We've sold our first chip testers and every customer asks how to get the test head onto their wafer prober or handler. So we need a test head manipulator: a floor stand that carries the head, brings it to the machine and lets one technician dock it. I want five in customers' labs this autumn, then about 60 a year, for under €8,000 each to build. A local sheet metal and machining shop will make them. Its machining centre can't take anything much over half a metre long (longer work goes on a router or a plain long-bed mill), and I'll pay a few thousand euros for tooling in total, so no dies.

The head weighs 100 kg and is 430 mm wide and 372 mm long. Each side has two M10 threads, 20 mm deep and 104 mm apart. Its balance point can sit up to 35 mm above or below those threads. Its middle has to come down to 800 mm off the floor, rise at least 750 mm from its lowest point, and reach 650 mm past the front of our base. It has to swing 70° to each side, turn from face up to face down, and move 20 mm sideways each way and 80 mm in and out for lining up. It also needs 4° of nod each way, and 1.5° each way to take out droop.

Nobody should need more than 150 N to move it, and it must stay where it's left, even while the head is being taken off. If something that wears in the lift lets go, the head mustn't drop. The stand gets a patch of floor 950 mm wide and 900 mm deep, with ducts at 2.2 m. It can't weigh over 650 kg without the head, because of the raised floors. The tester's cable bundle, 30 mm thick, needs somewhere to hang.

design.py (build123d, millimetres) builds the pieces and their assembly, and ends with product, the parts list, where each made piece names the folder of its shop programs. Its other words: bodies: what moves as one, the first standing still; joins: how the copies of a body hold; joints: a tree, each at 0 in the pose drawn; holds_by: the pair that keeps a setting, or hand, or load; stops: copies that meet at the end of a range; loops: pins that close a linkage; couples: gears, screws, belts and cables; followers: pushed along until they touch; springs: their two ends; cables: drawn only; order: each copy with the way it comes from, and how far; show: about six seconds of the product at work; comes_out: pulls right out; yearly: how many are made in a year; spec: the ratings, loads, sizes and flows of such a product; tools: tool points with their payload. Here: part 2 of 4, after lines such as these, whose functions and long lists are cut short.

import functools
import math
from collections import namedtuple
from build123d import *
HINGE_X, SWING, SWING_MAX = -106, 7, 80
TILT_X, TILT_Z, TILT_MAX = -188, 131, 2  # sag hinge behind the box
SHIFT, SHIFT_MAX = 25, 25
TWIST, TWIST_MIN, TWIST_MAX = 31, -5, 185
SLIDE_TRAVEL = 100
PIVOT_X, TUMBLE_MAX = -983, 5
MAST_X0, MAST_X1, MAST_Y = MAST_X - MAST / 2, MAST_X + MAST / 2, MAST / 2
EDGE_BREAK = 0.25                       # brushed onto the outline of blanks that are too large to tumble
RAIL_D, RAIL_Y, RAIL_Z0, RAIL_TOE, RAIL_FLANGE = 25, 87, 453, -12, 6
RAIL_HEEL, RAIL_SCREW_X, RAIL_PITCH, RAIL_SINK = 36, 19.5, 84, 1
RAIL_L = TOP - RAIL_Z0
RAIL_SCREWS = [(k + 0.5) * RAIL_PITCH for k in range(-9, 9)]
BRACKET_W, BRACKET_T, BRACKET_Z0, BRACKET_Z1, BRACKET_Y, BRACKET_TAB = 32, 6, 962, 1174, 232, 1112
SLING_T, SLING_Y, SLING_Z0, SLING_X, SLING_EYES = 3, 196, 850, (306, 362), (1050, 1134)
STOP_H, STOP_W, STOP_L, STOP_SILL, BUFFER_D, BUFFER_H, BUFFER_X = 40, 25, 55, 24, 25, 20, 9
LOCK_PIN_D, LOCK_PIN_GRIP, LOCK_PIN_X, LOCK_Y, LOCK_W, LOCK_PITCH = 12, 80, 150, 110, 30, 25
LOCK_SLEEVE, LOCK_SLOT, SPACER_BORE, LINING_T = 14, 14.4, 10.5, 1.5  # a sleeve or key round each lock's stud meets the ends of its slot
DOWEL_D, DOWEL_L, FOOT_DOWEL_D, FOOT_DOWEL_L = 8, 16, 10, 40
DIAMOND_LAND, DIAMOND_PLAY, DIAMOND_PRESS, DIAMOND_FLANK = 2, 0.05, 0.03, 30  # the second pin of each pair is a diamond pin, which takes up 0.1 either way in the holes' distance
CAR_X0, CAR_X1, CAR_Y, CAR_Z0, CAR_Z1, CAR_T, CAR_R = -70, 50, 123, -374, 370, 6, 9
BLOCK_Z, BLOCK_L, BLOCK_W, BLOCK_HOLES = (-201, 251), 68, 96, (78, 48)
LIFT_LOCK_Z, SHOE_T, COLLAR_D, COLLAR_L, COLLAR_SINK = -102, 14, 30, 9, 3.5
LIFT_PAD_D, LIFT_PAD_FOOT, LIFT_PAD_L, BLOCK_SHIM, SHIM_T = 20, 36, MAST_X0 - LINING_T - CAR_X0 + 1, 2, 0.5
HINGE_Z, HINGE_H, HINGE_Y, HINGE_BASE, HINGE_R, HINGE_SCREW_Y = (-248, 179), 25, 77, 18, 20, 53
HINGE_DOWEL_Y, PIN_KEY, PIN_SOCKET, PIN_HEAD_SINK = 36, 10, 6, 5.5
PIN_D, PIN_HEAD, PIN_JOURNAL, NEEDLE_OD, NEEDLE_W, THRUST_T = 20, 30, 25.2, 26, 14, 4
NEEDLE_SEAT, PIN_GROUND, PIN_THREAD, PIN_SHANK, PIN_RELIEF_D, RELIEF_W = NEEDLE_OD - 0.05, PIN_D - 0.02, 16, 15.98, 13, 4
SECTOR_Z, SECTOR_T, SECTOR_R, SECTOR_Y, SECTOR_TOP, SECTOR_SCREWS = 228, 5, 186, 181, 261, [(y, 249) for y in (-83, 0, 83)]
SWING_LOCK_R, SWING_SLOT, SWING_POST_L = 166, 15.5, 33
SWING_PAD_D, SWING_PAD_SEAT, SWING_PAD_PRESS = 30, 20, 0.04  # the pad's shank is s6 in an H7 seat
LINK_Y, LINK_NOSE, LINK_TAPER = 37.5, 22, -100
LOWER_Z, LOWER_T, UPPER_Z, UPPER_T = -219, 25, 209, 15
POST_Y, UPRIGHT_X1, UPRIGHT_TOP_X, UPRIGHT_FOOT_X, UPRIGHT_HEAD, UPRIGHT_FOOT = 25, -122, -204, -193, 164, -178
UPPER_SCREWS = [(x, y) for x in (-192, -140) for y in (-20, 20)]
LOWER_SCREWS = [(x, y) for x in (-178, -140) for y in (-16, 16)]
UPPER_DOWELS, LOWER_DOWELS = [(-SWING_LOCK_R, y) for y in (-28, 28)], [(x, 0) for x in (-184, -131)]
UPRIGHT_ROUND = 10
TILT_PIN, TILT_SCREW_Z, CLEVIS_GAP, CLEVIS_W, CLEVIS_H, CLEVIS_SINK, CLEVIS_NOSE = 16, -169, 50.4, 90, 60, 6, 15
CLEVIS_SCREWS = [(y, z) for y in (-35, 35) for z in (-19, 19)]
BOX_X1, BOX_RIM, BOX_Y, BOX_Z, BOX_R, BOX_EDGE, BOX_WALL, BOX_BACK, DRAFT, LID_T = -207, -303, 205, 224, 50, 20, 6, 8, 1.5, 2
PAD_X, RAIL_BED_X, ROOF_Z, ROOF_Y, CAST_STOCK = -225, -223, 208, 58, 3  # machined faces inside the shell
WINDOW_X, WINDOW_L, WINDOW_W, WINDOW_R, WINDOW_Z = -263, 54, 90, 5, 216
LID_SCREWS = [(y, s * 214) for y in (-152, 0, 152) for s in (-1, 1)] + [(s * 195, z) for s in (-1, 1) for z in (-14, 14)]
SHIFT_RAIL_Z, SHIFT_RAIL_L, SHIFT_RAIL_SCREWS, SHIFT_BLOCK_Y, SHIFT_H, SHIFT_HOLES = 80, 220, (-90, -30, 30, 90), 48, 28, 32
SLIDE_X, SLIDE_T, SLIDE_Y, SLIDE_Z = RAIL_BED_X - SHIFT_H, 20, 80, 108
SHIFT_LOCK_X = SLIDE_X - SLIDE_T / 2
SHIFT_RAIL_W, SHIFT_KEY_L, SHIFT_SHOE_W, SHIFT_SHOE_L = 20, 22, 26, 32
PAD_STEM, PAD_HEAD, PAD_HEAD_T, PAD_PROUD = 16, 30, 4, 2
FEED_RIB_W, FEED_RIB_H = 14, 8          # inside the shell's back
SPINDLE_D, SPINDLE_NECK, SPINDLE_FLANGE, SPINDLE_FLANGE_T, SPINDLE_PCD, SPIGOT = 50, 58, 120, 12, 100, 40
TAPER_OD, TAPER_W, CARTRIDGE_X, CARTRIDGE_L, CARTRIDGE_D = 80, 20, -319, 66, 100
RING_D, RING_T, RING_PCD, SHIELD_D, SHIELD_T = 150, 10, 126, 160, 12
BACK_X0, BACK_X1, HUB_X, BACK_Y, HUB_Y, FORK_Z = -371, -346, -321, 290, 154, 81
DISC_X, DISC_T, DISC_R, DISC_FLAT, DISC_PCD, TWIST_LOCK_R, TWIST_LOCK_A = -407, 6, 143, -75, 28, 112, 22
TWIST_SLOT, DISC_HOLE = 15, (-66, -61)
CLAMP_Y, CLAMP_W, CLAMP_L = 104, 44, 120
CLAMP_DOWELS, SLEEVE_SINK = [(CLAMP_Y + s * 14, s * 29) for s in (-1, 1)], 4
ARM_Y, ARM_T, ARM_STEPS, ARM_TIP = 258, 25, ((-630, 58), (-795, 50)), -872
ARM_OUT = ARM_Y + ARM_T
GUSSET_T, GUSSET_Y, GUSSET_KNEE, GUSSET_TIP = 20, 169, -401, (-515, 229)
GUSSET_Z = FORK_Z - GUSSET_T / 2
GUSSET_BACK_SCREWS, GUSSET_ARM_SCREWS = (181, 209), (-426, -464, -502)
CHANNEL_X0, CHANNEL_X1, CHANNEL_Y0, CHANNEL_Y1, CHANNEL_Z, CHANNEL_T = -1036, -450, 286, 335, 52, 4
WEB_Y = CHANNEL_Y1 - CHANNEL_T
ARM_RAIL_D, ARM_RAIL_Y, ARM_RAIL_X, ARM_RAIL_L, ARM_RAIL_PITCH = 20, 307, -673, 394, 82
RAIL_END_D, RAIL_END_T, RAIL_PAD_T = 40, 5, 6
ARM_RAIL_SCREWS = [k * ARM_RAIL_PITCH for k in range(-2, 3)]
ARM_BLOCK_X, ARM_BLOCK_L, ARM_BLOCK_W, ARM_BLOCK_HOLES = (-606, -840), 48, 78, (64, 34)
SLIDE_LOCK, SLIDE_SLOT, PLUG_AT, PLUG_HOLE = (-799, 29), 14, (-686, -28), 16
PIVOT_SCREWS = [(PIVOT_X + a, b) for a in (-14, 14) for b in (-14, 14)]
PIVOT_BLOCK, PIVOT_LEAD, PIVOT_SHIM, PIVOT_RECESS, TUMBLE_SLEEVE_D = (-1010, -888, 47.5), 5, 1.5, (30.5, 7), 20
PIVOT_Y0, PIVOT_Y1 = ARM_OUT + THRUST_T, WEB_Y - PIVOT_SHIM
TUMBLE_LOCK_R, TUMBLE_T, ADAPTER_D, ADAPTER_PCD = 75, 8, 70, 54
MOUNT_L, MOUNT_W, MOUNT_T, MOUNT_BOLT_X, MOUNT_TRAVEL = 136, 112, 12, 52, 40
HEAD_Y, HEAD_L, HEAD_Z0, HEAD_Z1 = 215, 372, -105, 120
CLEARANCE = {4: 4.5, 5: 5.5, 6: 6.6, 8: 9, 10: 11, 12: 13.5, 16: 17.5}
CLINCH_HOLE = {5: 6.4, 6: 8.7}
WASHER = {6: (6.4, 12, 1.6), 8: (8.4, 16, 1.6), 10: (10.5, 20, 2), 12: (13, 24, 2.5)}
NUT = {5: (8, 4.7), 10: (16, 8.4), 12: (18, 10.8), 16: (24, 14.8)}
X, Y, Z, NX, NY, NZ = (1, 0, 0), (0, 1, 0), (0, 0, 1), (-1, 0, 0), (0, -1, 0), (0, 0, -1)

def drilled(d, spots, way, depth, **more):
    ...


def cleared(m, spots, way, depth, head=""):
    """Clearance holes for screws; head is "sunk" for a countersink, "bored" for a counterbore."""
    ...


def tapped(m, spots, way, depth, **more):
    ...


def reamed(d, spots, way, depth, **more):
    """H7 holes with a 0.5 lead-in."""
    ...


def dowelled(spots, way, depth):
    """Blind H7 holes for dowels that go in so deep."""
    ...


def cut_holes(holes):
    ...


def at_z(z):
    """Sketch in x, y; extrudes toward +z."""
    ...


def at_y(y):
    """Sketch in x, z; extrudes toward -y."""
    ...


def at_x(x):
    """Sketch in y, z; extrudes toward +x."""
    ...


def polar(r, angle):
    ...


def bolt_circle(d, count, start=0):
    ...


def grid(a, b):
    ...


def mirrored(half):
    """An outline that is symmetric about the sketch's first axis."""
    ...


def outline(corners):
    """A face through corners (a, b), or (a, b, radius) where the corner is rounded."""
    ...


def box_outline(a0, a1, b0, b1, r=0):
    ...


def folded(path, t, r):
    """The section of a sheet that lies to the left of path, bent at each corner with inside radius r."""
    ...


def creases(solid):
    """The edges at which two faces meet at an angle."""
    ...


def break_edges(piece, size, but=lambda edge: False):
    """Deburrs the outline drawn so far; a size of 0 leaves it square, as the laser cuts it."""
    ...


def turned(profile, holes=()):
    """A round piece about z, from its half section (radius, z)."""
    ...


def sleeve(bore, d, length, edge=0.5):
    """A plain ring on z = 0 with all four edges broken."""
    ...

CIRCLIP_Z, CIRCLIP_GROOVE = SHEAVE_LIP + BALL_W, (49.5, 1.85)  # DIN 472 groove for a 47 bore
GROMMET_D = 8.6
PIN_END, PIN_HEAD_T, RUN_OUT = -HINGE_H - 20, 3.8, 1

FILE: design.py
PIN_TOP = PIN_JOURNAL + PIN_HEAD_T
PIN_PILOT = drilled(PIN_KEY + 0.2, [(0, 0, PIN_TOP)], NZ, PIN_SOCKET + 2, blind=True)


def make_hinge_pin():
    """Its shoulder stands on z = 0, on the hinge block; the journal is hardened and ground for the needles. A key in its socket holds it while the lock nut is tightened."""
    r, thread, stem, relief = PIN_GROUND / 2, PIN_THREAD / 2, PIN_SHANK / 2, PIN_RELIEF_D / 2
    tail = [(0, PIN_END), (relief, PIN_END), (thread, PIN_END + 1.5), (thread, -HINGE_H), (relief, -HINGE_H), (relief, RELIEF_W - HINGE_H), (stem, RELIEF_W - HINGE_H), (stem, 0, 0.5)]
    journal = [(r - 0.5, 0), (r, 0.5), (r, PIN_JOURNAL - 2 * RUN_OUT), (r - RUN_OUT, PIN_JOURNAL - 2 * RUN_OUT, RUN_OUT), (r - RUN_OUT, PIN_JOURNAL, RUN_OUT)]
    with BuildPart() as piece:
        revolve(Plane.XZ * outline([*tail, *journal, (PIN_HEAD / 2, PIN_JOURNAL), (PIN_HEAD / 2, PIN_TOP - 0.5), (PIN_HEAD / 2 - 0.5, PIN_TOP), (0, PIN_TOP)]), Axis.Z)
        cut_holes(PIN_PILOT)
        with BuildSketch(at_z(PIN_TOP)):
            RegularPolygon(PIN_KEY / 2, 6, major_radius=False)
        extrude(amount=-PIN_SOCKET, mode=Mode.SUBTRACT)
    return piece.part


def make_thrust_washer():
    return sleeve(PIN_D + 0.3, 32, UPPER_Z - HINGE_Z[1] - HINGE_H - 0.2)


SECTOR_SEATS = cleared(6, [(CAR_X0 - SECTOR_T, y, z) for y, z in SECTOR_SCREWS], X, SECTOR_T)
SECTOR_SPARE = tapped(6, [(HINGE_X - 3, -160, SECTOR_Z + SECTOR_T)], NZ, SECTOR_T)
SECTOR_HOLES = SECTOR_SEATS + SECTOR_SPARE


def make_sector_plate(edge=EDGE_BREAK):
    """The ends of its slot stop the swing."""
    toe, sweep = CAR_X0 - 16, SWING_MAX - math.degrees((SWING_SLOT - LOCK_SLOT) / 2 / SWING_LOCK_R)
    with BuildPart() as piece:
        with BuildSketch(at_z(SECTOR_Z)), Locations((HINGE_X, 0)):
            Circle(SECTOR_R)
            Circle(PIN_HEAD / 2 + 1.5, mode=Mode.SUBTRACT)
            SlotArc(Edge.make_circle(SWING_LOCK_R, start_angle=180 - sweep, end_angle=180 + sweep), SWING_SLOT, mode=Mode.SUBTRACT)
        extrude(amount=SECTOR_T)
        extrude(at_z(SECTOR_Z) * box_outline(HINGE_X - SECTOR_R - 1, toe, -SECTOR_Y, SECTOR_Y), SECTOR_T, mode=Mode.INTERSECT)
        extrude(at_y(0) * folded([(toe, SECTOR_Z), (CAR_X0, SECTOR_Z), (CAR_X0, SECTOR_TOP)], SECTOR_T, 6), SECTOR_Y, both=True)
        fillet(piece.edges().filter_by(Axis.X).group_by(Axis.Z)[-1], 16)
        break_edges(piece, edge)
        cut_holes(SECTOR_HOLES)
    return piece.part


# ================================================================ swing arm
UPPER_SEATS = cleared(8, [(x, y, UPPER_T) for x, y in UPPER_SCREWS], NZ, UPPER_T, "bored")
UPPER_LINK_HOLES = (UPPER_SEATS + reamed(NEEDLE_SEAT, [(0, 0, 0)], Z, UPPER_T) + dowelled([(x, y, 0) for x, y in UPPER_DOWELS], Z, DOWEL_L / 2)
                    + reamed(SWING_PAD_SEAT, [(-SWING_LOCK_R, 0, UPPER_T)], NZ, UPPER_T))
LOWER_SEATS = cleared(8, [(x, y, 0) for x, y in LOWER_SCREWS], Z, LOWER_T, "bored")
LOWER_LINK_HOLES = (LOWER_SEATS + reamed(NEEDLE_SEAT, [(0, 0, LOWER_T)], NZ, LOWER_T, sink=0, recess=(PIN_HEAD + 2, PIN_HEAD_SINK))
                    + dowelled([(x, y, LOWER_T) for x, y in LOWER_DOWELS], NZ, DOWEL_L / 2))


def link(end, t, holes):
    """A tapered bar with a round nose about the swing axis."""
    flare = math.degrees(math.asin(LINK_NOSE / math.hypot(LINK_TAPER, LINK_Y)) - math.atan2(LINK_Y, -LINK_TAPER))
    nose = (LINK_NOSE, LINK_Y + (LINK_NOSE - LINK_TAPER) * math.tan(math.radians(flare)), LINK_NOSE)
    with BuildPart() as piece:
        extrude(outline(mirrored([(end, LINK_Y, 2), (LINK_TAPER, LINK_Y, 50), nose])), t)
        cut_holes(holes)
    return piece.part


def make_upper_link():
    return link(UPRIGHT_TOP_X, UPPER_T, UPPER_LINK_HOLES)


def make_lower_link():
    return link(UPRIGHT_FOOT_X, LOWER_T, LOWER_LINK_HOLES)


UPRIGHT_Z0, TILT_BUSH = LOWER_Z + LOWER_T, 20
LINK_DOWELS = dowelled([(x, y, UPRIGHT_Z0) for x, y in LOWER_DOWELS], Z, DOWEL_L / 2) + dowelled([(x, y, UPPER_Z) for x, y in UPPER_DOWELS], NZ, DOWEL_L / 2)
UPRIGHT_HOLES = (tapped(8, [(x, y, UPPER_Z) for x, y in UPPER_SCREWS], NZ, 22, blind=True) + tapped(8, [(x, y, UPRIGHT_Z0) for x, y in LOWER_SCREWS], Z, 22, blind=True)
                 + reamed(TILT_BUSH - 0.03, [(TILT_X, POST_Y, TILT_Z)], NY, 2 * POST_Y) + tapped(16, [(UPRIGHT_X1, 0, TILT_SCREW_Z)], NX, UPRIGHT_X1 - UPRIGHT_FOOT_X)
                 + LINK_DOWELS + drilled(12, [(-SWING_LOCK_R, 0, UPPER_Z)], NZ, 10, blind=True))  # room for the swing knob's stud to draw down


def make_upright():
    """Wider at head and foot, where the links are screwed on; its front falls back to let the box tilt."""
    section = [(UPRIGHT_Z0, LINK_Y), (UPRIGHT_FOOT, LINK_Y), (UPRIGHT_FOOT, POST_Y, UPRIGHT_ROUND), (UPRIGHT_HEAD, POST_Y), (UPRIGHT_HEAD, LINK_Y, UPRIGHT_ROUND), (UPPER_Z, LINK_Y)]
    relief = [(UPRIGHT_TOP_X, UPRIGHT_Z0), (UPRIGHT_FOOT_X, UPRIGHT_Z0), (UPRIGHT_FOOT_X, TILT_SCREW_Z + 30), (UPRIGHT_TOP_X, TILT_Z - 30)]
    with BuildPart() as piece:
        extrude(at_x(UPRIGHT_TOP_X) * outline([(y, z, *r) for z, y, *r in mirrored(section)]), UPRIGHT_X1 - UPRIGHT_TOP_X)
        extrude(at_y(0) * outline(relief), LINK_Y, both=True, mode=Mode.SUBTRACT)
        cut_holes(UPRIGHT_HOLES)
    return piece.part


def make_swing_post():
    return sleeve(SPACER_BORE, 22, SWING_POST_L)


SWING_PAD_SHANK, SWING_PAD_T = UPPER_T - 1, SECTOR_Z - LINING_T - UPPER_Z - UPPER_T
SWING_PAD_TOP = SWING_PAD_T + SECTOR_T + 2 * LINING_T - 0.7
SWING_PAD_HOLES = tapped(10, [(0, 0, -SWING_PAD_SHANK)], Z, SWING_PAD_SHANK + SWING_PAD_TOP)


def make_swing_pad():
    """Pressed into the upper link up to its collar, at z = 0, and tapped for the knob. The sector plate is clamped between two linings on its spigot, which also meets the slot's ends."""
    shank, r, spigot = (SWING_PAD_SEAT + SWING_PAD_PRESS) / 2, SWING_PAD_D / 2, LOCK_SLEEVE / 2
    lead_in = [(0, -SWING_PAD_SHANK), (shank - 0.5, -SWING_PAD_SHANK), (shank, 1.5 - SWING_PAD_SHANK)]
    return turned([*lead_in, (shank, 0), (r - 0.5, 0), (r, 0.5), (r, SWING_PAD_T), (spigot, SWING_PAD_T), (spigot, SWING_PAD_TOP), (0, SWING_PAD_TOP)], SWING_PAD_HOLES)


# ================================================================ box
CLEVIS_BED = BOX_X1 - CLEVIS_SINK
CLEVIS_POCKET = (-CLEVIS_W / 2 - 0.05, CLEVIS_W / 2 + 0.05, TILT_Z - CLEVIS_H / 2 - 0.05, TILT_Z + CLEVIS_H / 2 + 0.05, 5.5)  # y0, y1, z0, z1, corner radius
CLEVIS_BOLTS = cleared(10, [(CLEVIS_BED, y, TILT_Z + z) for y, z in CLEVIS_SCREWS], NX, CLEVIS_BED - PAD_X)
SHELL_HOLES = (CLEVIS_BOLTS + tapped(4, [(BOX_RIM, y, z) for y, z in LID_SCREWS], X, 7.5, blind=True)
               + tapped(5, [(RAIL_BED_X, y, s * SHIFT_RAIL_Z) for s in (-1, 1) for y in SHIFT_RAIL_SCREWS], X, 10.5, blind=True)
               + reamed(PAD_STEM, [(BOX_X1, 0, TILT_SCREW_Z)], NX, BOX_X1 - PAD_X, sink=0, recess=(PAD_HEAD + 2, PAD_HEAD_T - PAD_PROUD)))
# One raised field inside the back (y0, y1, z0, z1) carries the head's moment from the rails to the clevis and the thrust pad.
SHELL_PAD = (-SHIFT_RAIL_L / 2 - 4, SHIFT_RAIL_L / 2 + 4, TILT_SCREW_Z - 28, TILT_Z + 32)
RAIL_BEDS = [(z - SHIFT_RAIL_W / 2, z + SHIFT_RAIL_W / 2 + 1) for z in (-SHIFT_RAIL_Z, SHIFT_RAIL_Z)]  # grooves in it; each rail stands on the lower edge
SHIFT_SLOT_L = 2 * SHIFT_MAX + SHIFT_KEY_L - LOCK_SLEEVE
LEAN, BOX_FLOOR = math.tan(math.radians(DRAFT)), BOX_X1 - BOX_BACK


def tub(inset, x0, x1, edge):
    """The box's drafted shape between two planes, with rounded edges round its back."""
    ends = [at_x(x) * box_outline(d - BOX_Y, BOX_Y - d, d - BOX_Z, BOX_Z - d, BOX_R - d) for x in (x0, x1) for d in [inset + (x - BOX_RIM) * LEAN]]
    solid = Solid.make_loft([end.outer_wire() for end in ends], ruled=True)
    return solid.fillet(edge, solid.faces().sort_by(Axis.X)[-1].edges())


def boss(y0, y1, z0, z1, x, root=0):
    """Rises with draft from the inside of the back to x; root is its fillet there."""
    d = (BOX_FLOOR + 1 - x) * LEAN
    ends = [at_x(x) * box_outline(y0, y1, z0, z1, 5), at_x(BOX_FLOOR + 1) * box_outline(y0 - d, y1 + d, z0 - d, z1 + d, 5 + d)]
    solid = Solid.make_loft([end.outer_wire() for end in ends], ruled=True)
    if not root:
        return solid
    whole = solid.fuse(Solid.extrude(at_x(BOX_FLOOR) * box_outline(-BOX_Y, BOX_Y, -BOX_Z, BOX_Z), (2, 0, 0))).solid()
    ground = max(whole.faces().filter_by(lambda f: abs(f.center().X - BOX_FLOOR) < 1e-3), key=lambda f: f.area)
    return whole.fillet(root, ground.inner_wires()[0].edges())


def feed_rib(y, z):
    """Runs along the inside of the back from the raised field to the wall boss at (y, z), and feeds the boss as the casting freezes."""
    y0, y1, z0, z1 = SHELL_PAD
    a, b = min(max(y, y0 + FEED_RIB_W), y1 - FEED_RIB_W), min(max(z, z0 + FEED_RIB_W), z1 - FEED_RIB_W)
    rib = boss(0, math.hypot(y - a, z - b) + 3, -FEED_RIB_W / 2, FEED_RIB_W / 2, BOX_FLOOR - FEED_RIB_H, root=3)
    return Pos(0, a, b) * Rot(math.degrees(math.atan2(z - b, y - a)), 0, 0) * rib


def shell_skin(stock=0):
    return tub(0, BOX_RIM - stock, BOX_X1, BOX_EDGE)


def shell_room(stock=0):
    """The hollow as it is cast, with stock on the rim and the pad; bosses along the wall take the cover's screws."""
    ribs = [(y - 7, y + 7, *sorted((z - math.copysign(5, z), z + math.copysign(30, z)))) for y, z in LID_SCREWS[:6] if y or z < 0]
    ribs += [(*sorted((y - math.copysign(5, y), y + math.copysign(30, y))), z - 7, z + 7) for y, z in LID_SCREWS[6:]]
    ribs += [(-ROOF_Y, ROOF_Y, ROOF_Z - CAST_STOCK, BOX_Z + 20)]
    room = tub(BOX_WALL, BOX_RIM - stock, BOX_FLOOR, BOX_EDGE - BOX_WALL).cut(*[boss(*rib, BOX_RIM - stock) for rib in ribs]).solid()
    room = room.fillet(3, [edge for edge in creases(room) if edge.center().X > BOX_RIM - stock + 0.1])
    for y, z in LID_SCREWS:
        if y or z < 0:
            room = room.cut(feed_rib(y, z)).solid()
    return room.cut(boss(*SHELL_PAD, PAD_X - stock, root=3))


ROOF_CUT = SLIDE_X + 6  # the underside of the roof is milled this deep, for the shift shoe


def make_box_shell():
    """The ends of the slot in its roof stop the side shift."""
    with BuildPart() as piece:
        add(shell_skin())
        add(shell_room(), mode=Mode.SUBTRACT)
        extrude(at_x(BOX_RIM) * box_outline(-ROOF_Y - 12, ROOF_Y + 12, ROOF_Z - 20, ROOF_Z), ROOF_CUT - BOX_RIM, mode=Mode.SUBTRACT)
        with BuildSketch(at_z(WINDOW_Z)), Locations((WINDOW_X, 0)):
            RectangleRounded(WINDOW_L, WINDOW_W, WINDOW_R)
        extrude(amount=BOX_Z - WINDOW_Z, mode=Mode.SUBTRACT)
        with BuildSketch(at_z(ROOF_Z)), Locations((SHIFT_LOCK_X, 0)):
            SlotCenterToCenter(SHIFT_SLOT_L, LOCK_SLOT, rotation=90)
        extrude(amount=WINDOW_Z - ROOF_Z, mode=Mode.SUBTRACT)
        for z0, z1 in RAIL_BEDS:
            extrude(at_x(PAD_X) * box_outline(SHELL_PAD[0] - 5, SHELL_PAD[1] + 5, z0, z1), RAIL_BED_X - PAD_X, mode=Mode.SUBTRACT)
        extrude(at_x(CLEVIS_BED) * box_outline(*CLEVIS_POCKET), CLEVIS_SINK, mode=Mode.SUBTRACT)
        cut_holes(SHELL_HOLES)
    return piece.part


LID_SEATS = cleared(4, [(BOX_RIM - LID_T, y, z) for y, z in LID_SCREWS], X, LID_T)


def make_box_cover(edge=EDGE_BREAK):
    with BuildPart() as piece:
        with BuildSketch(at_x(BOX_RIM)):
            RectangleRounded(2 * BOX_Y - 2, 2 * BOX_Z - 2, BOX_R - 1)
            SlotCenterToCenter(2 * SHIFT_MAX, SPINDLE_NECK + 1.5, mode=Mode.SUBTRACT)
        extrude(amount=-LID_T)
        break_edges(piece, edge)
        cut_holes(LID_SEATS)
    return piece.part


CLEVIS_FOOT = CLEVIS_BED - TILT_X
CLEVIS_HOLES = reamed(TILT_PIN, [(0, CLEVIS_W / 2, 0)], NY, CLEVIS_W) + tapped(10, [(CLEVIS_FOOT, y, z) for y, z in CLEVIS_SCREWS], X, 21, blind=True)


def make_tilt_clevis():
    """Origin on the tilt axis. Its foot is let into the box's back, and both ears are reamed in one pass."""
    with BuildPart() as piece:
        extrude(at_x(CLEVIS_FOOT) * box_outline(-CLEVIS_W / 2, CLEVIS_W / 2, -CLEVIS_H / 2, CLEVIS_H / 2, 6), CLEVIS_NOSE - CLEVIS_FOOT)
        extrude(box_outline(CLEVIS_FOOT + CLEVIS_SINK, CLEVIS_NOSE, -CLEVIS_GAP / 2, CLEVIS_GAP / 2), CLEVIS_H / 2, both=True, mode=Mode.SUBTRACT)
        cut_holes(CLEVIS_HOLES)
    return piece.part


def make_thrust_pad():
    """Pressed into the box's back; the head's weight holds it against the tilt screw."""
    r, head = PAD_STEM / 2 + 0.025, PAD_HEAD / 2
    return turned([(0, -12), (r - 1, -12), (r, -11), (r, 0), (head, 0), (head, PAD_HEAD_T - 0.5), (head - 0.5, PAD_HEAD_T), (0, PAD_HEAD_T)])


SHIFT_KEY_H = WINDOW_Z - ROOF_Z - 0.5
SHIFT_SHOE_HOLES = tapped(10, [(0, 0, SHIFT_KEY_H)], NZ, SHOE_T + SHIFT_KEY_H)


def make_shift_shoe():
    """Floats up and down in the slide plate's fork, so that the knob clamps the roof and loads no rail; its key meets the slot's ends."""
    with BuildPart() as piece:
        extrude(box_outline(-SHIFT_SHOE_W / 2, SHIFT_SHOE_W / 2, -SHIFT_SHOE_L / 2, SHIFT_SHOE_L / 2, 3), -SHOE_T)
        with BuildSketch():
            SlotOverall(SHIFT_KEY_L, LOCK_SLEEVE, rotation=90)
        extrude(amount=SHIFT_KEY_H)
        cut_holes(SHIFT_SHOE_HOLES)
    return piece.part


TAB_TOP, TAB_FLOOR = ROOF_Z - 2, ROOF_Z - 24
SLIDE_FACE = SLIDE_X - SLIDE_T
SHIFT_BLOCKS = grid(2 * SHIFT_BLOCK_Y, 2 * SHIFT_RAIL_Z)
SLIDE_SEATS = cleared(5, [(SLIDE_FACE, y + a, z + b) for y, z in SHIFT_BLOCKS for a, b in grid(SHIFT_HOLES, SHIFT_HOLES)], X, SLIDE_T, "bored")
SLIDE_PLATE_HOLES = (SLIDE_SEATS + tapped(10, [(SLIDE_FACE, y, z) for y, z in bolt_circle(SPINDLE_PCD, 6)], X, SLIDE_T) + reamed(SPIGOT, [(SLIDE_FACE, 0, 0)], X, SLIDE_T)
                     + drilled(SPACER_BORE, [(SHIFT_LOCK_X, 0, TAB_FLOOR)], NZ, 22, blind=True))


def make_slide_plate():
    gap = SHIFT_SHOE_L / 2 + 0.05
    half = [(-SLIDE_Z, SLIDE_Y, 8), (SLIDE_Z, SLIDE_Y, 8), (SLIDE_Z + 30, 28, 20), (TAB_TOP, 28, 2), (TAB_TOP, gap, 1), (TAB_FLOOR, gap, 9)]
    with BuildPart() as piece:
        extrude(at_x(SLIDE_X) * outline([(y, z, r) for z, y, r in mirrored(half)]), -SLIDE_T)
        cut_holes(SLIDE_PLATE_HOLES)
    return piece.part


# ================================================================ twist joint (round pieces stand on z, which points along the fork)
SEAT_Z, SPINDLE_L = SLIDE_FACE - CARTRIDGE_X, SLIDE_FACE - DISC_X - SHIM_T  # a shim on its end sets the disc on the clamp block
NUT_Z, NUT_T, NUT_PITCH, NUT_RELIEF_D, DISC_SHIM_D = SEAT_Z + CARTRIDGE_L, 11, 1.5, 47.6, 47
SPINDLE_SEATS = cleared(10, [(x, y, SPINDLE_FLANGE_T) for x, y in bolt_circle(SPINDLE_PCD, 6, 90)], NZ, SPINDLE_FLANGE_T)
SPINDLE_DOWEL_IN = DOWEL_L - DISC_T - SHIM_T
SPINDLE_DOWELS = dowelled([(x, y, SPINDLE_L) for x, y in bolt_circle(DISC_PCD, 2, 90)], NZ, SPINDLE_DOWEL_IN)
SPINDLE_THREADS = tapped(8, [(x, y, SPINDLE_L) for x, y in bolt_circle(DISC_PCD, 4, 45)], NZ, 17, blind=True)
SPINDLE_HOLES = SPINDLE_SEATS + SPINDLE_THREADS + SPINDLE_DOWELS

def make_spindle():
    """Seats for two 32010 bearings, and M50 x 1.5 for a KM10 lock nut."""
    r, neck, flange, spigot, relief = SPINDLE_D / 2, SPINDLE_NECK / 2, SPINDLE_FLANGE / 2, SPIGOT / 2 - 0.015, NUT_RELIEF_D / 2
    return turned([(0, -6), (spigot - 1, -6), (spigot, -5), (spigot, 0), (flange - 0.5, 0), (flange, 0.5), (flange, SPINDLE_FLANGE_T - 0.5), (flange - 0.5, SPINDLE_FLANGE_T), (neck, SPINDLE_FLANGE_T, 3),
                   (neck, SEAT_Z - 0.5), (neck - 0.5, SEAT_Z), (r, SEAT_Z), (r, NUT_Z - RELIEF_W), (relief, NUT_Z - RELIEF_W), (relief, NUT_Z), (r, NUT_Z), (r, SPINDLE_L - 1.2), (relief, SPINDLE_L), (0, SPINDLE_L)], SPINDLE_HOLES)


def make_disc_shim():
    """Covers the spindle's end, so that the disc is backed under its screws and stays flat. Its thickness is picked in building."""
    with BuildPart() as piece:
        with BuildSketch():
            Circle(DISC_SHIM_D / 2)
        extrude(amount=SHIM_T)
        cut_holes(cleared(8, [(*h.at[:2], 0) for h in SPINDLE_THREADS], Z, SHIM_T) + drilled(DOWEL_D + 0.5, [(*h.at[:2], 0) for h in SPINDLE_DOWELS], Z, SHIM_T))
    return piece.part


def make_dust_shield():
    """Covers the slot in the box cover and the rear bearing. It is pressed on the spindle's neck, and shut in between the two if the fit slackens."""
    return sleeve(SPINDLE_NECK - 0.1, SHIELD_D, SHIELD_T)


RING_Z = CARTRIDGE_X - BACK_X0
RING_SEATS = cleared(8, [(x, y, RING_Z + RING_T) for x, y in bolt_circle(RING_PCD, 6)], NZ, RING_T)


def make_bearing_cartridge():
    """Holds the cups of the two taper roller bearings back to back."""
    seat, r, ring, land, end = TAPER_OD / 2 - 0.01, CARTRIDGE_D / 2 - 0.04, RING_D / 2, 36.5, CARTRIDGE_L
    return turned([(seat + 0.5, 0), (r - 1, 0), (r, 1), (r, RING_Z), (ring - 0.5, RING_Z), (ring, RING_Z + 0.5), (ring, RING_Z + RING_T - 1), (ring - 1, RING_Z + RING_T), (r, RING_Z + RING_T), (r, end - 1), (r - 1, end),
                   (seat + 0.5, end), (seat, end - 0.5), (seat, end - TAPER_W), (land, end - TAPER_W), (land, TAPER_W), (seat, TAPER_W), (seat, 0.5)], RING_SEATS)


DISC_SEATS = cleared(8, [(DISC_X - DISC_T, y, z) for y, z in bolt_circle(DISC_PCD, 4, 45)], X, DISC_T)
DISC_DOWELS = reamed(DOWEL_D, [(DISC_X, y, z) for y, z in bolt_circle(DISC_PCD, 2)], NX, DISC_T)


def make_twist_disc():
    """Dowelled to the spindle's end; the ends of its slot meet the stop sleeves."""
    sweep = TWIST_LOCK_A - math.degrees((TWIST_SLOT - LOCK_SLOT) / 2 / TWIST_LOCK_R)
    with BuildPart() as piece:
        with BuildSketch(at_x(DISC_X)):
            Circle(DISC_R)
            with Locations((0, DISC_FLAT)):
                Rectangle(2 * DISC_R, DISC_R, align=(Align.CENTER, Align.MAX), mode=Mode.SUBTRACT)
            fillet(vertices().filter_by(lambda v: abs(v.Y - DISC_FLAT) < 1e-3), 5)
            SlotArc(Edge.make_three_point_arc(*[polar(TWIST_LOCK_R, a) for a in (TWIST_MIN - sweep, 90, TWIST_MAX + sweep)]), TWIST_SLOT, mode=Mode.SUBTRACT)
        extrude(amount=-DISC_T)
        cut_holes(DISC_SEATS + DISC_DOWELS + drilled(8, [(DISC_X, *DISC_HOLE)], NX, DISC_T))
    return piece.part


def make_stop_sleeve():
    """Sunk in the clamp block, round the stud of the lever or of the drag nut."""
    return sleeve(SPACER_BORE, LOCK_SLEEVE - 0.05, SLEEVE_SINK + DISC_T - 0.5)


# ================================================================ fork (arm pieces are drawn on the +y side; the left ones are turned half round the twist axis)
CLAMP_SCREWS = [(CLAMP_Y, z) for z in (-16, 16)]
BACK_SEATS = cleared(8, [(BACK_X1, s * y, t * GUSSET_Z) for s in (-1, 1) for t in (-1, 1) for y in (*GUSSET_BACK_SCREWS, ARM_Y + ARM_T / 2)], NX, BACK_X1 - BACK_X0)
BACK_DOWELS = dowelled([(BACK_X0, y, z) for y, z in CLAMP_DOWELS], X, DOWEL_L / 2)
CRADLE_BACK_HOLES = (BACK_SEATS + reamed(CARTRIDGE_D, [(BACK_X0, 0, 0)], X, HUB_X - BACK_X0) + BACK_DOWELS
                     + tapped(8, [(BACK_X0, y, z) for y, z in bolt_circle(RING_PCD, 6, 90) + CLAMP_SCREWS], X, 20, blind=True))


def make_cradle_back():
    half = [(BACK_X0, BACK_Y), (BACK_X1, BACK_Y), (BACK_X1, HUB_Y), (HUB_X, HUB_Y)]
    with BuildPart() as piece:
        extrude(outline(mirrored(half)), FORK_Z, both=True)
        cut_holes(CRADLE_BACK_HOLES)
    return piece.part


CLAMP_SEATS = cleared(8, [(DISC_X, y, z) for y, z in CLAMP_SCREWS], X, BACK_X0 - DISC_X, "bored")
CLAMP_STUDS = tapped(10, [(DISC_X, *polar(TWIST_LOCK_R, s * TWIST_LOCK_A)) for s in (-1, 1)], X, 25, blind=True, recess=(LOCK_SLEEVE, SLEEVE_SINK))
CLAMP_BLOCK_HOLES = CLAMP_SEATS + CLAMP_STUDS + dowelled([h.at for h in BACK_DOWELS], NX, DOWEL_L / 2)


def make_clamp_block():
    with BuildPart() as piece:
        extrude(at_x(DISC_X) * box_outline(CLAMP_Y - CLAMP_W / 2, CLAMP_Y + CLAMP_W / 2, -CLAMP_L / 2, CLAMP_L / 2, 3), BACK_X0 - DISC_X)
        cut_holes(CLAMP_BLOCK_HOLES)
    return piece.part


ARM_GUSSET_SEATS = cleared(8, [(x, ARM_OUT, s * GUSSET_Z) for s in (-1, 1) for x in GUSSET_ARM_SCREWS], NY, ARM_T, "bored")
ARM_BLOCK_SEATS = cleared(6, [(x + b, ARM_Y, a) for x in ARM_BLOCK_X for a, b in grid(*ARM_BLOCK_HOLES)], Y, ARM_T, "bored")
ARM_POST_SEAT = cleared(10, [(SLIDE_LOCK[0], ARM_Y, SLIDE_LOCK[1])], Y, ARM_T, "bored")
LEFT_ARM_HOLES = ARM_GUSSET_SEATS + ARM_BLOCK_SEATS + ARM_POST_SEAT + tapped(8, [(BACK_X0, ARM_Y + ARM_T / 2, s * GUSSET_Z) for s in (-1, 1)], NX, 22, blind=True)
RIGHT_ARM_HOLES = [h._replace(at=(*h.at[:2], -h.at[2])) for h in LEFT_ARM_HOLES]


def other_hand(left):
    with BuildPart() as piece:
        mirror(left, Plane.XY)
    return piece.part


def make_left_arm():
    (x1, z1), (x2, z2) = ARM_STEPS
    half = [(BACK_X0, FORK_Z), (x1, FORK_Z, 10), (x1, z1, 11), (x2 + 4, z1, 8), (x2 - 6, z2, 11), (ARM_TIP, z2, 8)]
    with BuildPart() as piece:
        extrude(at_y(ARM_OUT) * outline(mirrored(half)), ARM_T)
        cut_holes(LEFT_ARM_HOLES)
    return piece.part


def make_right_arm():
    return other_hand(make_left_arm())


GUSSET_HOLES = (tapped(8, [(BACK_X0, y, 0) for y in GUSSET_BACK_SCREWS], NX, 21, blind=True) + tapped(8, [(x, ARM_Y, 0) for x in GUSSET_ARM_SCREWS], NY, 21, blind=True))


def make_gusset():
    with BuildPart() as piece:
        extrude(outline([(BACK_X0, ARM_Y), (GUSSET_TIP[0], ARM_Y), (*GUSSET_TIP, 3), (GUSSET_KNEE, GUSSET_Y, 3), (BACK_X0, GUSSET_Y)]), GUSSET_T / 2, both=True)
        cut_holes(GUSSET_HOLES)
    return piece.part


ARM_RAIL_SEATS = cleared(6, [(ARM_RAIL_X + x, CHANNEL_Y1, 0) for x in ARM_RAIL_SCREWS], NY, CHANNEL_T)
PIVOT_SEATS = cleared(6, [(x, CHANNEL_Y1, z) for x, z in PIVOT_SCREWS], NY, CHANNEL_T)
TUMBLE_LOCK_X = PIVOT_X + TUMBLE_LOCK_R


def make_left_channel(edge=EDGE_BREAK):
    """Its slot is longer than the slide's travel, so that the knob's stud is no stop."""
    path = [(CHANNEL_Y0, -CHANNEL_Z), (CHANNEL_Y1, -CHANNEL_Z), (CHANNEL_Y1, CHANNEL_Z), (CHANNEL_Y0, CHANNEL_Z)]
    with BuildPart() as piece:
        extrude(at_x(CHANNEL_X0) * folded(path, CHANNEL_T, 4), CHANNEL_X1 - CHANNEL_X0)
        fillet(piece.edges().filter_by(Axis.Z).group_by(Axis.Y)[0], 5)
        with BuildSketch(at_y(CHANNEL_Y1)), Locations((SLIDE_LOCK[0] + SLIDE_TRAVEL / 2, SLIDE_LOCK[1])):
            SlotCenterToCenter(SLIDE_TRAVEL + 4, SLIDE_SLOT)
        extrude(amount=CHANNEL_T, mode=Mode.SUBTRACT)
        break_edges(piece, edge)
        cut_holes(ARM_RAIL_SEATS + PIVOT_SEATS + drilled(TUMBLE_SLEEVE_D + 0.2, [(TUMBLE_LOCK_X, CHANNEL_Y1, 0)], NY, CHANNEL_T)
                  + drilled(PLUG_HOLE, [(PLUG_AT[0], CHANNEL_Y1, PLUG_AT[1])], NY, CHANNEL_T))
    return piece.part


def make_right_channel(edge=EDGE_BREAK):
    return other_hand(make_left_channel(edge))


RAIL_END_SEAT = cleared(8, [(0, 0, RAIL_END_T)], NZ, RAIL_END_T)


def make_rail_end():
    """One is screwed on each end of an arm rail; it keeps the slide on its blocks, whatever the knobs do."""
    with BuildPart() as piece:
        Cylinder(RAIL_END_D / 2, RAIL_END_T, align=(Align.CENTER, Align.CENTER, Align.MIN))
        cut_holes(RAIL_END_SEAT)
    return piece.part


def make_rail_pad():
    """Bonded to the rail end; it straddles the shaft and meets the arm block."""
    with BuildPart() as piece:
        with BuildSketch():
            Circle(RAIL_END_D / 2)
            with Locations((0, -RAIL_END_D / 2)):
                SlotCenterToCenter(RAIL_END_D, ARM_RAIL_D + 1, rotation=90, mode=Mode.SUBTRACT)
        extrude(amount=-RAIL_PAD_T)
    return piece.part


POST_L = WEB_Y - ARM_OUT - SHIM_T  # a shim under its foot sets it against the channel
LOCK_POST_HOLES = tapped(10, [(0, 0, POST_L)], NZ, POST_L)


def make_lock_post():
    return turned([(0, 0), (13.5, 0), (14, 0.5), (14, POST_L - 0.5), (13.5, POST_L), (0, POST_L)], LOCK_POST_HOLES)


PIVOT_T = PIVOT_Y1 - PIVOT_Y0
PIVOT_BLOCK_HOLES = (tapped(6, [(x, PIVOT_Y1, z) for x, z in PIVOT_SCREWS], NY, 15, blind=True) + drilled(TUMBLE_SLEEVE_D, [(TUMBLE_LOCK_X, PIVOT_Y1, 0)], NY, PIVOT_T)
                     + reamed(NEEDLE_SEAT, [(PIVOT_X, PIVOT_Y0, 0)], Y, PIVOT_T))


def make_pivot_block():
    """Led in by its chamfer and corners, it slides on the channel's flange, which carries the head until the screws are in."""
    x0, x1, z = PIVOT_BLOCK
    with BuildPart() as piece:
        extrude(at_y(PIVOT_Y1) * box_outline(x0, x1, -z, z, 12), PIVOT_T)
        chamfer(piece.faces().sort_by(Axis.Y)[-1].edges(), PIVOT_LEAD)
        with BuildSketch(at_y(PIVOT_Y1)), Locations((PIVOT_X, 0)):
            Circle(PIVOT_RECESS[0] / 2)
        extrude(amount=PIVOT_RECESS[1], mode=Mode.SUBTRACT)
        cut_holes(PIVOT_BLOCK_HOLES)
    return piece.part


def make_pivot_shim():
    """Pushed in by its tail once the head is in the fork; its thickness is picked to suit the head's width."""
    x0, x1, z = PIVOT_BLOCK
    with BuildPart() as piece:
        extrude(at_y(WEB_Y) * box_outline(x0 - 15, x1, 8 - z, z - 8, 8), PIVOT_SHIM)
        cut_holes(cleared(6, [(x, WEB_Y, z) for x, z in PIVOT_SCREWS], NY, PIVOT_SHIM) + drilled(TUMBLE_SLEEVE_D + 1, [(TUMBLE_LOCK_X, WEB_Y, 0)], NY, PIVOT_SHIM))
    return piece.part


TUMBLE_SLEEVE_L = CHANNEL_Y1 + 0.5 - ARM_OUT


def make_tumble_sleeve():
    """Dowels the pivot block to the channel. It floats in both, so that the knob clamps the tumble plate between it and the shoe; its spigot meets the slot's ends."""
    bore, r, spigot, top = SPACER_BORE / 2, TUMBLE_SLEEVE_D / 2 - 0.05, LOCK_SLEEVE / 2, TUMBLE_SLEEVE_L + TUMBLE_T - 0.5
    return turned([(bore + 0.5, 0), (r - 0.5, 0), (r, 0.5), (r, TUMBLE_SLEEVE_L - 1), (r - 1, TUMBLE_SLEEVE_L), (spigot, TUMBLE_SLEEVE_L), (spigot, top - 0.5), (spigot - 0.5, top),
                   (bore + 0.5, top), (bore, top - 0.5), (bore, 0.5)])


ADAPTER_L, ADAPTER_BORE, TRUNNION_L, TRUNNION_IN = ARM_OUT - TUMBLE_T - MOUNT_T - HEAD_Y, 14, 80, 26
ADAPTER_SCREWS = bolt_circle(ADAPTER_PCD, 4, 45)
ADAPTER_HOLES = cleared(8, [(x, y, ADAPTER_L) for x, y in ADAPTER_SCREWS], NZ, ADAPTER_L)
MOUNT_BOLTS = [(s * MOUNT_BOLT_X, 0) for s in (-1, 1)]
MOUNT_PLATE_HOLES = tapped(8, [(x, y, MOUNT_T) for x, y in ADAPTER_SCREWS], NZ, MOUNT_T)


def make_mount_plate():
    """Origin on the tumble axis. The head is moved along its slots until it stays where it is put."""
    with BuildPart() as piece:
        with BuildSketch():
            RectangleRounded(MOUNT_L, MOUNT_W, 12)
            with Locations(*MOUNT_BOLTS):
                SlotCenterToCenter(2 * MOUNT_TRAVEL, CLEARANCE[10], rotation=90, mode=Mode.SUBTRACT)
        extrude(amount=MOUNT_T)
        cut_holes(MOUNT_PLATE_HOLES)
    return piece.part


def make_head_adapter():
    """Stands on the mount plate; the trunnion is pressed in down to the shoulder."""
    r, seat, floor = ADAPTER_D / 2, PIN_D / 2 - 0.015, ADAPTER_L - TRUNNION_IN
    return turned([(ADAPTER_BORE / 2, 0), (r - 1, 0), (r, 1), (r, ADAPTER_L - 1), (r - 1, ADAPTER_L), (seat + 0.5, ADAPTER_L), (seat, ADAPTER_L - 0.5), (seat, floor), (ADAPTER_BORE / 2, floor)], ADAPTER_HOLES)


TUMBLE_SEATS = cleared(8, [(x, y, TUMBLE_T) for x, y in ADAPTER_SCREWS], NZ, TUMBLE_T, "sunk")


def make_tumble_plate():
    """Origin on the tumble axis; the ends of its slot stop the tumble."""
    with BuildPart() as piece:
        with BuildSketch():
            add(outline(mirrored([(-42, 42, 42), (TUMBLE_LOCK_R + 18, 42, 20)])))
            Circle(PIN_D / 2 + 0.5, mode=Mode.SUBTRACT)
            SlotArc(Edge.make_three_point_arc(*[polar(TUMBLE_LOCK_R, a) for a in (-TUMBLE_MAX, 0, TUMBLE_MAX)]), LOCK_SLOT, mode=Mode.SUBTRACT)
        extrude(amount=TUMBLE_T)
        cut_holes(TUMBLE_SEATS)
    return piece.part


TUMBLE_SHOE_T = 12
TUMBLE_SHOE_HOLES = tapped(10, [(TUMBLE_LOCK_R, 0, TUMBLE_SHOE_T)], NZ, TUMBLE_SHOE_T)


def make_tumble_shoe():
    """The tumble lock's nut; its hollow end rides round the adapter, so that it cannot turn."""
    with BuildPart() as piece:
        with BuildSketch():
            add(outline(mirrored([(25, 18), (TUMBLE_LOCK_R + 16, 18, 8)])))
            Circle(ADAPTER_D / 2 + 0.6, mode=Mode.SUBTRACT)
        extrude(amount=TUMBLE_SHOE_T)
        cut_holes(TUMBLE_SHOE_HOLES)
    return piece.part


# ================================================================ bought parts
def with_socket(profile, across, z):
    with BuildPart() as piece:
        revolve(Plane.XZ * outline(profile), Axis.Z)
        with BuildSketch(at_z(z)):
            RegularPolygon(across / 2, 6, major_radius=False)
        extrude(amount=-0.55 * across, mode=Mode.SUBTRACT)
    return piece.part


def shank(m, length):
    return [(0, -length), (m / 2 - 0.5, -length), (m / 2, 0.5 - length)]


@functools.cache
def cap_screw(m, length):
    r, key = {5: (4.25, 4), 6: (5, 5), 8: (6.5, 6), 10: (8, 8), 12: (9, 10)}[m]
    return with_socket([*shank(m, length), (m / 2, 0), (r, 0), (r, 0.9 * m), (r - 0.1 * m, m), (0, m)], key, m)


@functools.cache
def button_screw(m, length):
    r, high, key = {4: (3.8, 2.2, 2.5), 5: (4.75, 2.75, 3), 6: (5.25, 3.3, 4), 8: (7, 4.4, 5)}[m]
    return with_socket([*shank(m, length), (m / 2, 0), (r, 0), (r, 0.15 * high), (0.8 * r, 0.7 * high, high), (0.46 * r, high), (0, high)], key, high)


@functools.cache
def sunk_screw(m, length):
    return with_socket([*shank(m, length), (m / 2, -0.62 * m), (1.12 * m, 0), (0, 0)], {6: 4, 8: 5}[m], 0)


def hex_bolt(m, length, high):
    with BuildPart() as piece:
        with BuildSketch():
            RegularPolygon(NUT[m][0] / 2, 6, major_radius=False)
        extrude(amount=high)
        revolve(Plane.XZ * outline([*shank(m, length), (m / 2, 0), (0, 0)]), Axis.Z)
    return piece.part


SHOULDER_THREAD = 18


def make_tilt_pin():
    """A shoulder screw: it slips through clevis and bushes by hand."""
    r = TILT_PIN / 2 - 0.015
    return with_socket([*shank(12, CLEVIS_W + SHOULDER_THREAD), (6, -CLEVIS_W), (r - 0.5, -CLEVIS_W), (r, 0.5 - CLEVIS_W), (r, 0), (12, 0), (12, 10), (11, 11), (0, 11)], 8, 11)


def make_lock_pin():
    """Goes through rear cover, lock column and lock strip, and its balls catch behind the strip; it is kept in the side pocket. Its handle's face is z = 0."""
    r, handle = LOCK_PIN_D / 2 - 0.04, 30
    tip = handle + LOCK_PIN_GRIP + 10
    with BuildPart() as piece:
        revolve(Plane.XZ * outline([(0, 1), (5, 1), (5, 0), (16, 0, 2), (16, 7, 2), (8, 12, 4), (8, handle - 4), (11, handle - 4), (11, handle), (r, handle), (r, tip - 2), (r - 2, tip), (0, tip)]), Axis.Z)
        with Locations(*[(0, s * (r - 1), handle + LOCK_PIN_GRIP + 2) for s in (-1, 1)]):
            Sphere(2.2)
    return piece.part


@functools.cache
def set_screw(m, length):
    return with_socket([*shank(m, length), (m / 2, 0), (0, 0)], m / 2, 0)


@functools.cache
def rod(m, length):
    return turned([*shank(m, length), (m / 2, 0), (0, 0)])


@functools.cache
def dowel(d, length):
    r, lead = d / 2, d / 10
    return turned([(0, 0), (r - lead, 0), (r, lead), (r, length - lead), (r - lead, length), (0, length)])


@functools.cache
def diamond_pin(d, length):
    """Its round lower half is ground to s6 and pressed into an H7 hole. The upper half is relieved along x and bears only on two lands, at +y and -y."""
    r, head, lead, half, land = (d + DIAMOND_PRESS) / 2, (d - DIAMOND_PLAY) / 2, d / 10, length / 2, DIAMOND_LAND / 2
    rise, slope = math.sqrt(head ** 2 - land ** 2), math.tan(math.radians(DIAMOND_FLANK))
    with BuildPart() as piece:
        revolve(Plane.XZ * outline([(0, 0), (r - lead, 0), (r, lead), (r, half), (head, half), (head, length - lead), (head - lead, length), (0, length)]), Axis.Z)
        for s in (-1, 1):
            relief = [(s * (land + rise * slope), 0), (s * land / 2, rise + land / 2 / slope), (s * d, d)]
            extrude(at_z(half) * outline(relief + [(x, -y) for x, y in relief[:0:-1]]), half, mode=Mode.SUBTRACT)
    return piece.part


@functools.cache
def ring(bore, d, length):
    return turned([(bore / 2, 0), (d / 2, 0), (d / 2, length), (bore / 2, length)])


def washer(m):
    return ring(*WASHER[m])


@functools.cache
def nut(m, thin=False, collar=0):
    across, high = NUT[m][0], m / 2 if thin else NUT[m][1]
    with BuildPart() as piece:
        with BuildSketch():
            RegularPolygon(across / 2, 6, major_radius=False)
        extrude(amount=high)
        revolve(Plane.XZ * outline([(0, 0), (across / 2, 0), (across / 2 + high * 0.8, high / 2), (across / 2, high), (0, high)]), Axis.Z, mode=Mode.INTERSECT)
        if collar:
            with Locations((0, 0, high)):
                Cone(0.47 * across, 0.4 * across, collar, align=(Align.CENTER, Align.CENTER, Align.MIN))
        Cylinder(m / 2, 3 * across, mode=Mode.SUBTRACT)
    return piece.part


@functools.cache
def clinch_nut(m):
    r, high = {5: (4.35, 2), 6: (5.5, 4)}[m]
    return turned([(m / 2, -0.9), (CLINCH_HOLE[m] / 2, -0.9), (CLINCH_HOLE[m] / 2, 0), (r, 0), (r, high), (m / 2, high)])


@functools.cache
def star_knob(stud):
    """Seven lobes, 60 across, on an M10 stud; the hub's face is z = 0."""
    with BuildPart() as piece:
        with BuildSketch(at_z(22)) as star:
            Circle(30)
            with PolarLocations(37, 7):
                Circle(12, mode=Mode.SUBTRACT)
            fillet(star.vertices(), 4)
        extrude(amount=18)
        fillet(piece.faces().sort_by(Axis.Z)[-1].edges(), 2)
        revolve(Plane.XZ * outline([*shank(10, stud), (5, 0), (12, 0), (13, 22), (0, 22)]), Axis.Z)
    return piece.part


LEVER_STUD = 30


def make_clamp_lever():
    """An adjustable lever on an M10 stud; the handle points along +x."""
    root, ball = Vector(0, 0, 40), Vector(98, 0, 68)
    with BuildPart() as piece:
        revolve(Plane.XZ * outline([*shank(10, LEVER_STUD), (5, 0), (9.5, 0), (9.5, 14), (11, 14), (11, 49, 3), (0, 49)]), Axis.Z)
        with Locations(Plane(root, z_dir=ball - root)):
            Cone(8, 4.5, (ball - root).length, align=(Align.CENTER, Align.CENTER, Align.MIN))
        with Locations(ball):
            Sphere(9.5)
    return piece.part


FOOT_STEM = 72


def make_levelling_foot():
    with BuildPart() as piece:
        revolve(Plane.XZ * outline([(0, 0), (20, 0), (20, 4), (11, 14), (8, 14), (8, FOOT_STEM - 1), (7, FOOT_STEM), (0, FOOT_STEM)]), Axis.Z)
        with BuildSketch(at_z(14)):
            RegularPolygon(9.5, 6, major_radius=False)
        extrude(amount=9)
    return piece.part


def make_buffer():
    return turned([*shank(6, 10), (3, 0), (BUFFER_D / 2, 0), (BUFFER_D / 2, BUFFER_H, 3), (0, BUFFER_H)])


RAIL_H = RAIL_Y - MAST_Y + RAIL_SINK
SUPPORT_SEATS = cleared(8, [(RAIL_SCREW_X, RAIL_FLANGE - RAIL_H, z) for z in RAIL_SCREWS], NY, RAIL_FLANGE)


def make_lift_rail():
    """A hardened shaft as it is sold, screwed to its support. The screws stand in the middle third of the foot, behind the shaft."""
    flange, r, half = RAIL_FLANGE - RAIL_H, RAIL_D / 2, RAIL_L / 2
    with BuildPart() as piece:
        extrude(outline([(RAIL_TOE, flange), (RAIL_TOE, -RAIL_H), (RAIL_HEEL, -RAIL_H), (RAIL_HEEL, flange), (10, flange), (3.75, -10), (-3.75, -10)]), half, both=True)
        add(turned([(0, -half), (r - 1, -half), (r, 1 - half), (r, half - 1), (r - 1, half), (0, half)]))
        cut_holes(SUPPORT_SEATS)
    return piece.part


def pillow_block(d, height, width, length, flange, holes):
    """An open ball-bushing block along z; its foot lies at y = height and it opens toward -y. Its flange is ordered with this machine's hole pattern."""
    body, lip = 1.05 * d, -0.68 * d
    half = [(height, width / 2), (height - flange, width / 2), (height - flange, body), (lip, body, 4), (lip, 0.42 * d), (0, 0.16 * d)]
    with BuildPart() as piece:
        with BuildSketch():
            add(outline([(x, y, *r) for y, x, *r in mirrored(half)]))
            Circle(d / 2 + 0.02, mode=Mode.SUBTRACT)
        extrude(amount=length / 2, both=True)
        cut_holes(holes)
    return piece.part


BLOCK_H, ARM_BLOCK_H, ARM_RAIL_H = CAR_Y - CAR_T - BLOCK_SHIM - RAIL_Y, ARM_RAIL_Y - ARM_OUT, WEB_Y - ARM_RAIL_Y
LIFT_BLOCK_THREADS = tapped(8, [(a, BLOCK_H, b) for a, b in grid(*BLOCK_HOLES)], NY, 15)
ARM_BLOCK_THREADS = tapped(6, [(a, ARM_BLOCK_H, b) for a, b in grid(*ARM_BLOCK_HOLES)], NY, 12)
ARM_RAIL_THREADS = (tapped(6, [(0, -ARM_RAIL_H, z) for z in ARM_RAIL_SCREWS], Y, 16, blind=True)
                    + [h for s in (-1, 1) for h in tapped(8, [(0, 0, s * ARM_RAIL_L / 2)], (0, 0, -s), 18, blind=True)])


def make_arm_rail():
    with BuildPart() as piece:
        with BuildSketch():
            add(outline([(-11, 4 - ARM_RAIL_H), (-11, -ARM_RAIL_H), (11, -ARM_RAIL_H), (11, 4 - ARM_RAIL_H), (5, -15), (4, -8), (-4, -8), (-5, -15)]))
            Circle(ARM_RAIL_D / 2)
        extrude(amount=ARM_RAIL_L / 2, both=True)
        cut_holes(ARM_RAIL_THREADS)
    return piece.part


PROFILE_H = 15.5  # size 20 low profile rail: 20 x 15.5, M5 at 60; block 42 x 69, 28 high
PROFILE = [(z, SHIFT_RAIL_W / 2 - waist) for z, waist in ((0, 0), (7, 0), (9, 2), (11, 0), (PROFILE_H, 0))]
PROFILE_SEATS = drilled(6, [(0, y, PROFILE_H) for y in SHIFT_RAIL_SCREWS], NZ, PROFILE_H, recess=(9.5, 8.5))
SHIFT_BLOCK_THREADS = tapped(5, [(a, b, SHIFT_H) for a, b in grid(SHIFT_HOLES, SHIFT_HOLES)], NZ, 7)


def make_profile_rail():
    with BuildPart() as piece:
        extrude(at_y(0) * outline([(x, z) for z, x in mirrored(PROFILE)]), SHIFT_RAIL_L / 2, both=True)
        cut_holes(PROFILE_SEATS)
    return piece.part


def make_profile_block():
    groove = [(z + 0.03 * (z == PROFILE_H), x + 0.03) for z, x in PROFILE]
    with BuildPart() as piece:
        extrude(at_y(0) * box_outline(-21, 21, 6, SHIFT_H), 34.5, both=True)
        extrude(at_y(0) * outline([(x, z) for z, x in mirrored(groove)]), 34.5, both=True, mode=Mode.SUBTRACT)
        cut_holes(SHIFT_BLOCK_THREADS)
    return piece.part


def make_taper_cone():
    """32010 inner ring with its rollers; its back face is z = 0."""
    return turned([(SPINDLE_D / 2, 0), (31, 0), (31, 2), (37.5, 3), (33, TAPER_W - 1), (29, TAPER_W), (SPINDLE_D / 2, TAPER_W)])


def make_taper_cup():
    return turned([(37.1, 4.5), (TAPER_OD / 2, 4.5), (TAPER_OD / 2, TAPER_W), (33.05, TAPER_W), (33.05, TAPER_W - 1)])


def make_lock_nut():
    with BuildPart() as piece:
        revolve(Plane.XZ * outline([(SPINDLE_D / 2, 0), (30.5, 0), (35, 3), (35, NUT_T), (SPINDLE_D / 2, NUT_T)]), Axis.Z)
        with PolarLocations(35, 4):
            Box(5, 6, 3 * NUT_T, mode=Mode.SUBTRACT)
    return piece.part


def make_circlip():
    with BuildPart() as piece:
        add(ring(41, CIRCLIP_GROOVE[0], 1.75))
        with Locations((22, 0, 0)):
            Box(12, 10, 6, mode=Mode.SUBTRACT)
    return piece.part


KEEPER_T, TRUNNION_GROOVE = 1.5, (19, 1.3)  # DIN 471 groove for a 20 shaft
KEEPER_Y = PIVOT_Y1 - PIVOT_RECESS[1]
GROOVE_Z = KEEPER_Y + KEEPER_T - (ARM_OUT - TUMBLE_T - TRUNNION_IN)


def make_trunnion():
    """A circlip in its groove bears on a washer in the pivot block, so that both arms share the head's weight when it lies on its side."""
    r, root, far = PIN_D / 2, TRUNNION_GROOVE[0] / 2, GROOVE_Z + TRUNNION_GROOVE[1]
    return turned([(0, 0), (r - 1, 0), (r, 1), (r, GROOVE_Z), (root, GROOVE_Z), (root, far), (r, far), (r, TRUNNION_L - 1), (r - 1, TRUNNION_L), (0, TRUNNION_L)])


def make_trunnion_clip():
    with BuildPart() as piece:
        with BuildSketch():
            with Locations((-0.6, 0)):
                Circle(11.5)
            with Locations((11.2, 3), (11.2, -3)):
                Circle(2)
                Circle(1, mode=Mode.SUBTRACT)
            Circle(TRUNNION_GROOVE[0] / 2, mode=Mode.SUBTRACT)
            with Locations((11, 0)):
                Rectangle(8, 2.4, mode=Mode.SUBTRACT)
        extrude(amount=1.2)
    return piece.part


DRAG_H = 0.7


def make_drag_spring():
    """A disc spring, pressed down to this height by the guide nut: 250 N on the twist disc, a steady drag of about 8 N m."""
    return turned([(5.1, DRAG_H - 0.5), (10, 0), (10, 0.5), (5.1, DRAG_H)])


STUD_THREAD, STUD_SLEEVE = 65, 40


def make_rope_stud():
    """An M10 stud swaged on the rope's end; its thread runs down from z = 0."""
    return turned([*shank(10, STUD_THREAD), (5, 0), (6, 0), (6, STUD_SLEEVE - 4), (4, STUD_SLEEVE), (0, STUD_SLEEVE)])


def make_plug():
    r = PLUG_HOLE / 2
    return turned([(0, 2), (12, 2, 1.5), (12, 0), (r, 0), (r, -CHANNEL_T), (r + 0.4, -CHANNEL_T), (r - 0.6, -CHANNEL_T - 3), (r - 1.4, -CHANNEL_T - 3), (r - 1.2, 0), (0, 0)])


def make_grommet():
    r, half = GROMMET_D / 2, SLING_T / 2
    return turned([(r - 1, -half - 1), (10, -half - 1), (10, -half), (r, -half), (r, half), (10, half), (10, half + 1), (r - 1, half + 1)])


EYE_R, EYE_WIRE, LOOP_R, LOOP_WIRE = 7, 2, 9, 0.8
EYE_DROP = 4 + EYE_R


def make_eye_screw():
    """Its collar bears on z = 0 and its ring stands above, across y."""
    with BuildPart() as piece:
        revolve(Plane.XZ * outline([*shank(6, BRACKET_T), (3, 0), (5.5, 0), (5.5, 3.4), (0, 3.4)]), Axis.Z)
        with Locations(Plane((0, 0, EYE_DROP), z_dir=Y)):
            Torus(EYE_R, EYE_WIRE)
    return piece.part


SPRING_TOP = BRACKET_Z1 - BRACKET_T - EYE_DROP - EYE_R + EYE_WIRE + LOOP_WIRE - LOOP_R
SPRING_L = SPRING_TOP - (SLING_EYES[0] + GROMMET_D / 2 - 1 - 1.2 + LOOP_R)


def make_sling_spring():
    """A close-wound tension spring with a loop at each end; origin in the upper loop."""
    with BuildPart() as piece:
        with Locations((0, 0, LOOP_R - 0.6 - SPRING_L)):
            add(ring(2 * LOOP_R - 3.2, 2 * LOOP_R, SPRING_L - 2 * LOOP_R + 1.2))
        with Locations((0, 0, LOOP_R - 0.6 - SPRING_L), (0, 0, -LOOP_R - 1)):
            Box(1.6, 2 * LOOP_R - 1, 1.6, align=(Align.CENTER, Align.CENTER, Align.MIN))
        with Locations(Plane((0, 0, 0), z_dir=X), Plane((0, 0, -SPRING_L), z_dir=X)):
            Torus(LOOP_R, LOOP_WIRE)
    return piece.part


# The test head is the load; its origin is on the tumble axis.
HEAD_THREADS = [h for s in (-1, 1) for h in tapped(10, [(x, s * HEAD_Y, z) for x, z in MOUNT_BOLTS], (0, -s, 0), 20)]
CAGE_X, CAGE_Y, CAGE_Z, CARD_TOP, HEAD_BAR_W = HEAD_L / 2 - 8, 160, HEAD_Z0 + 25, HEAD_Z1 - 85, 28
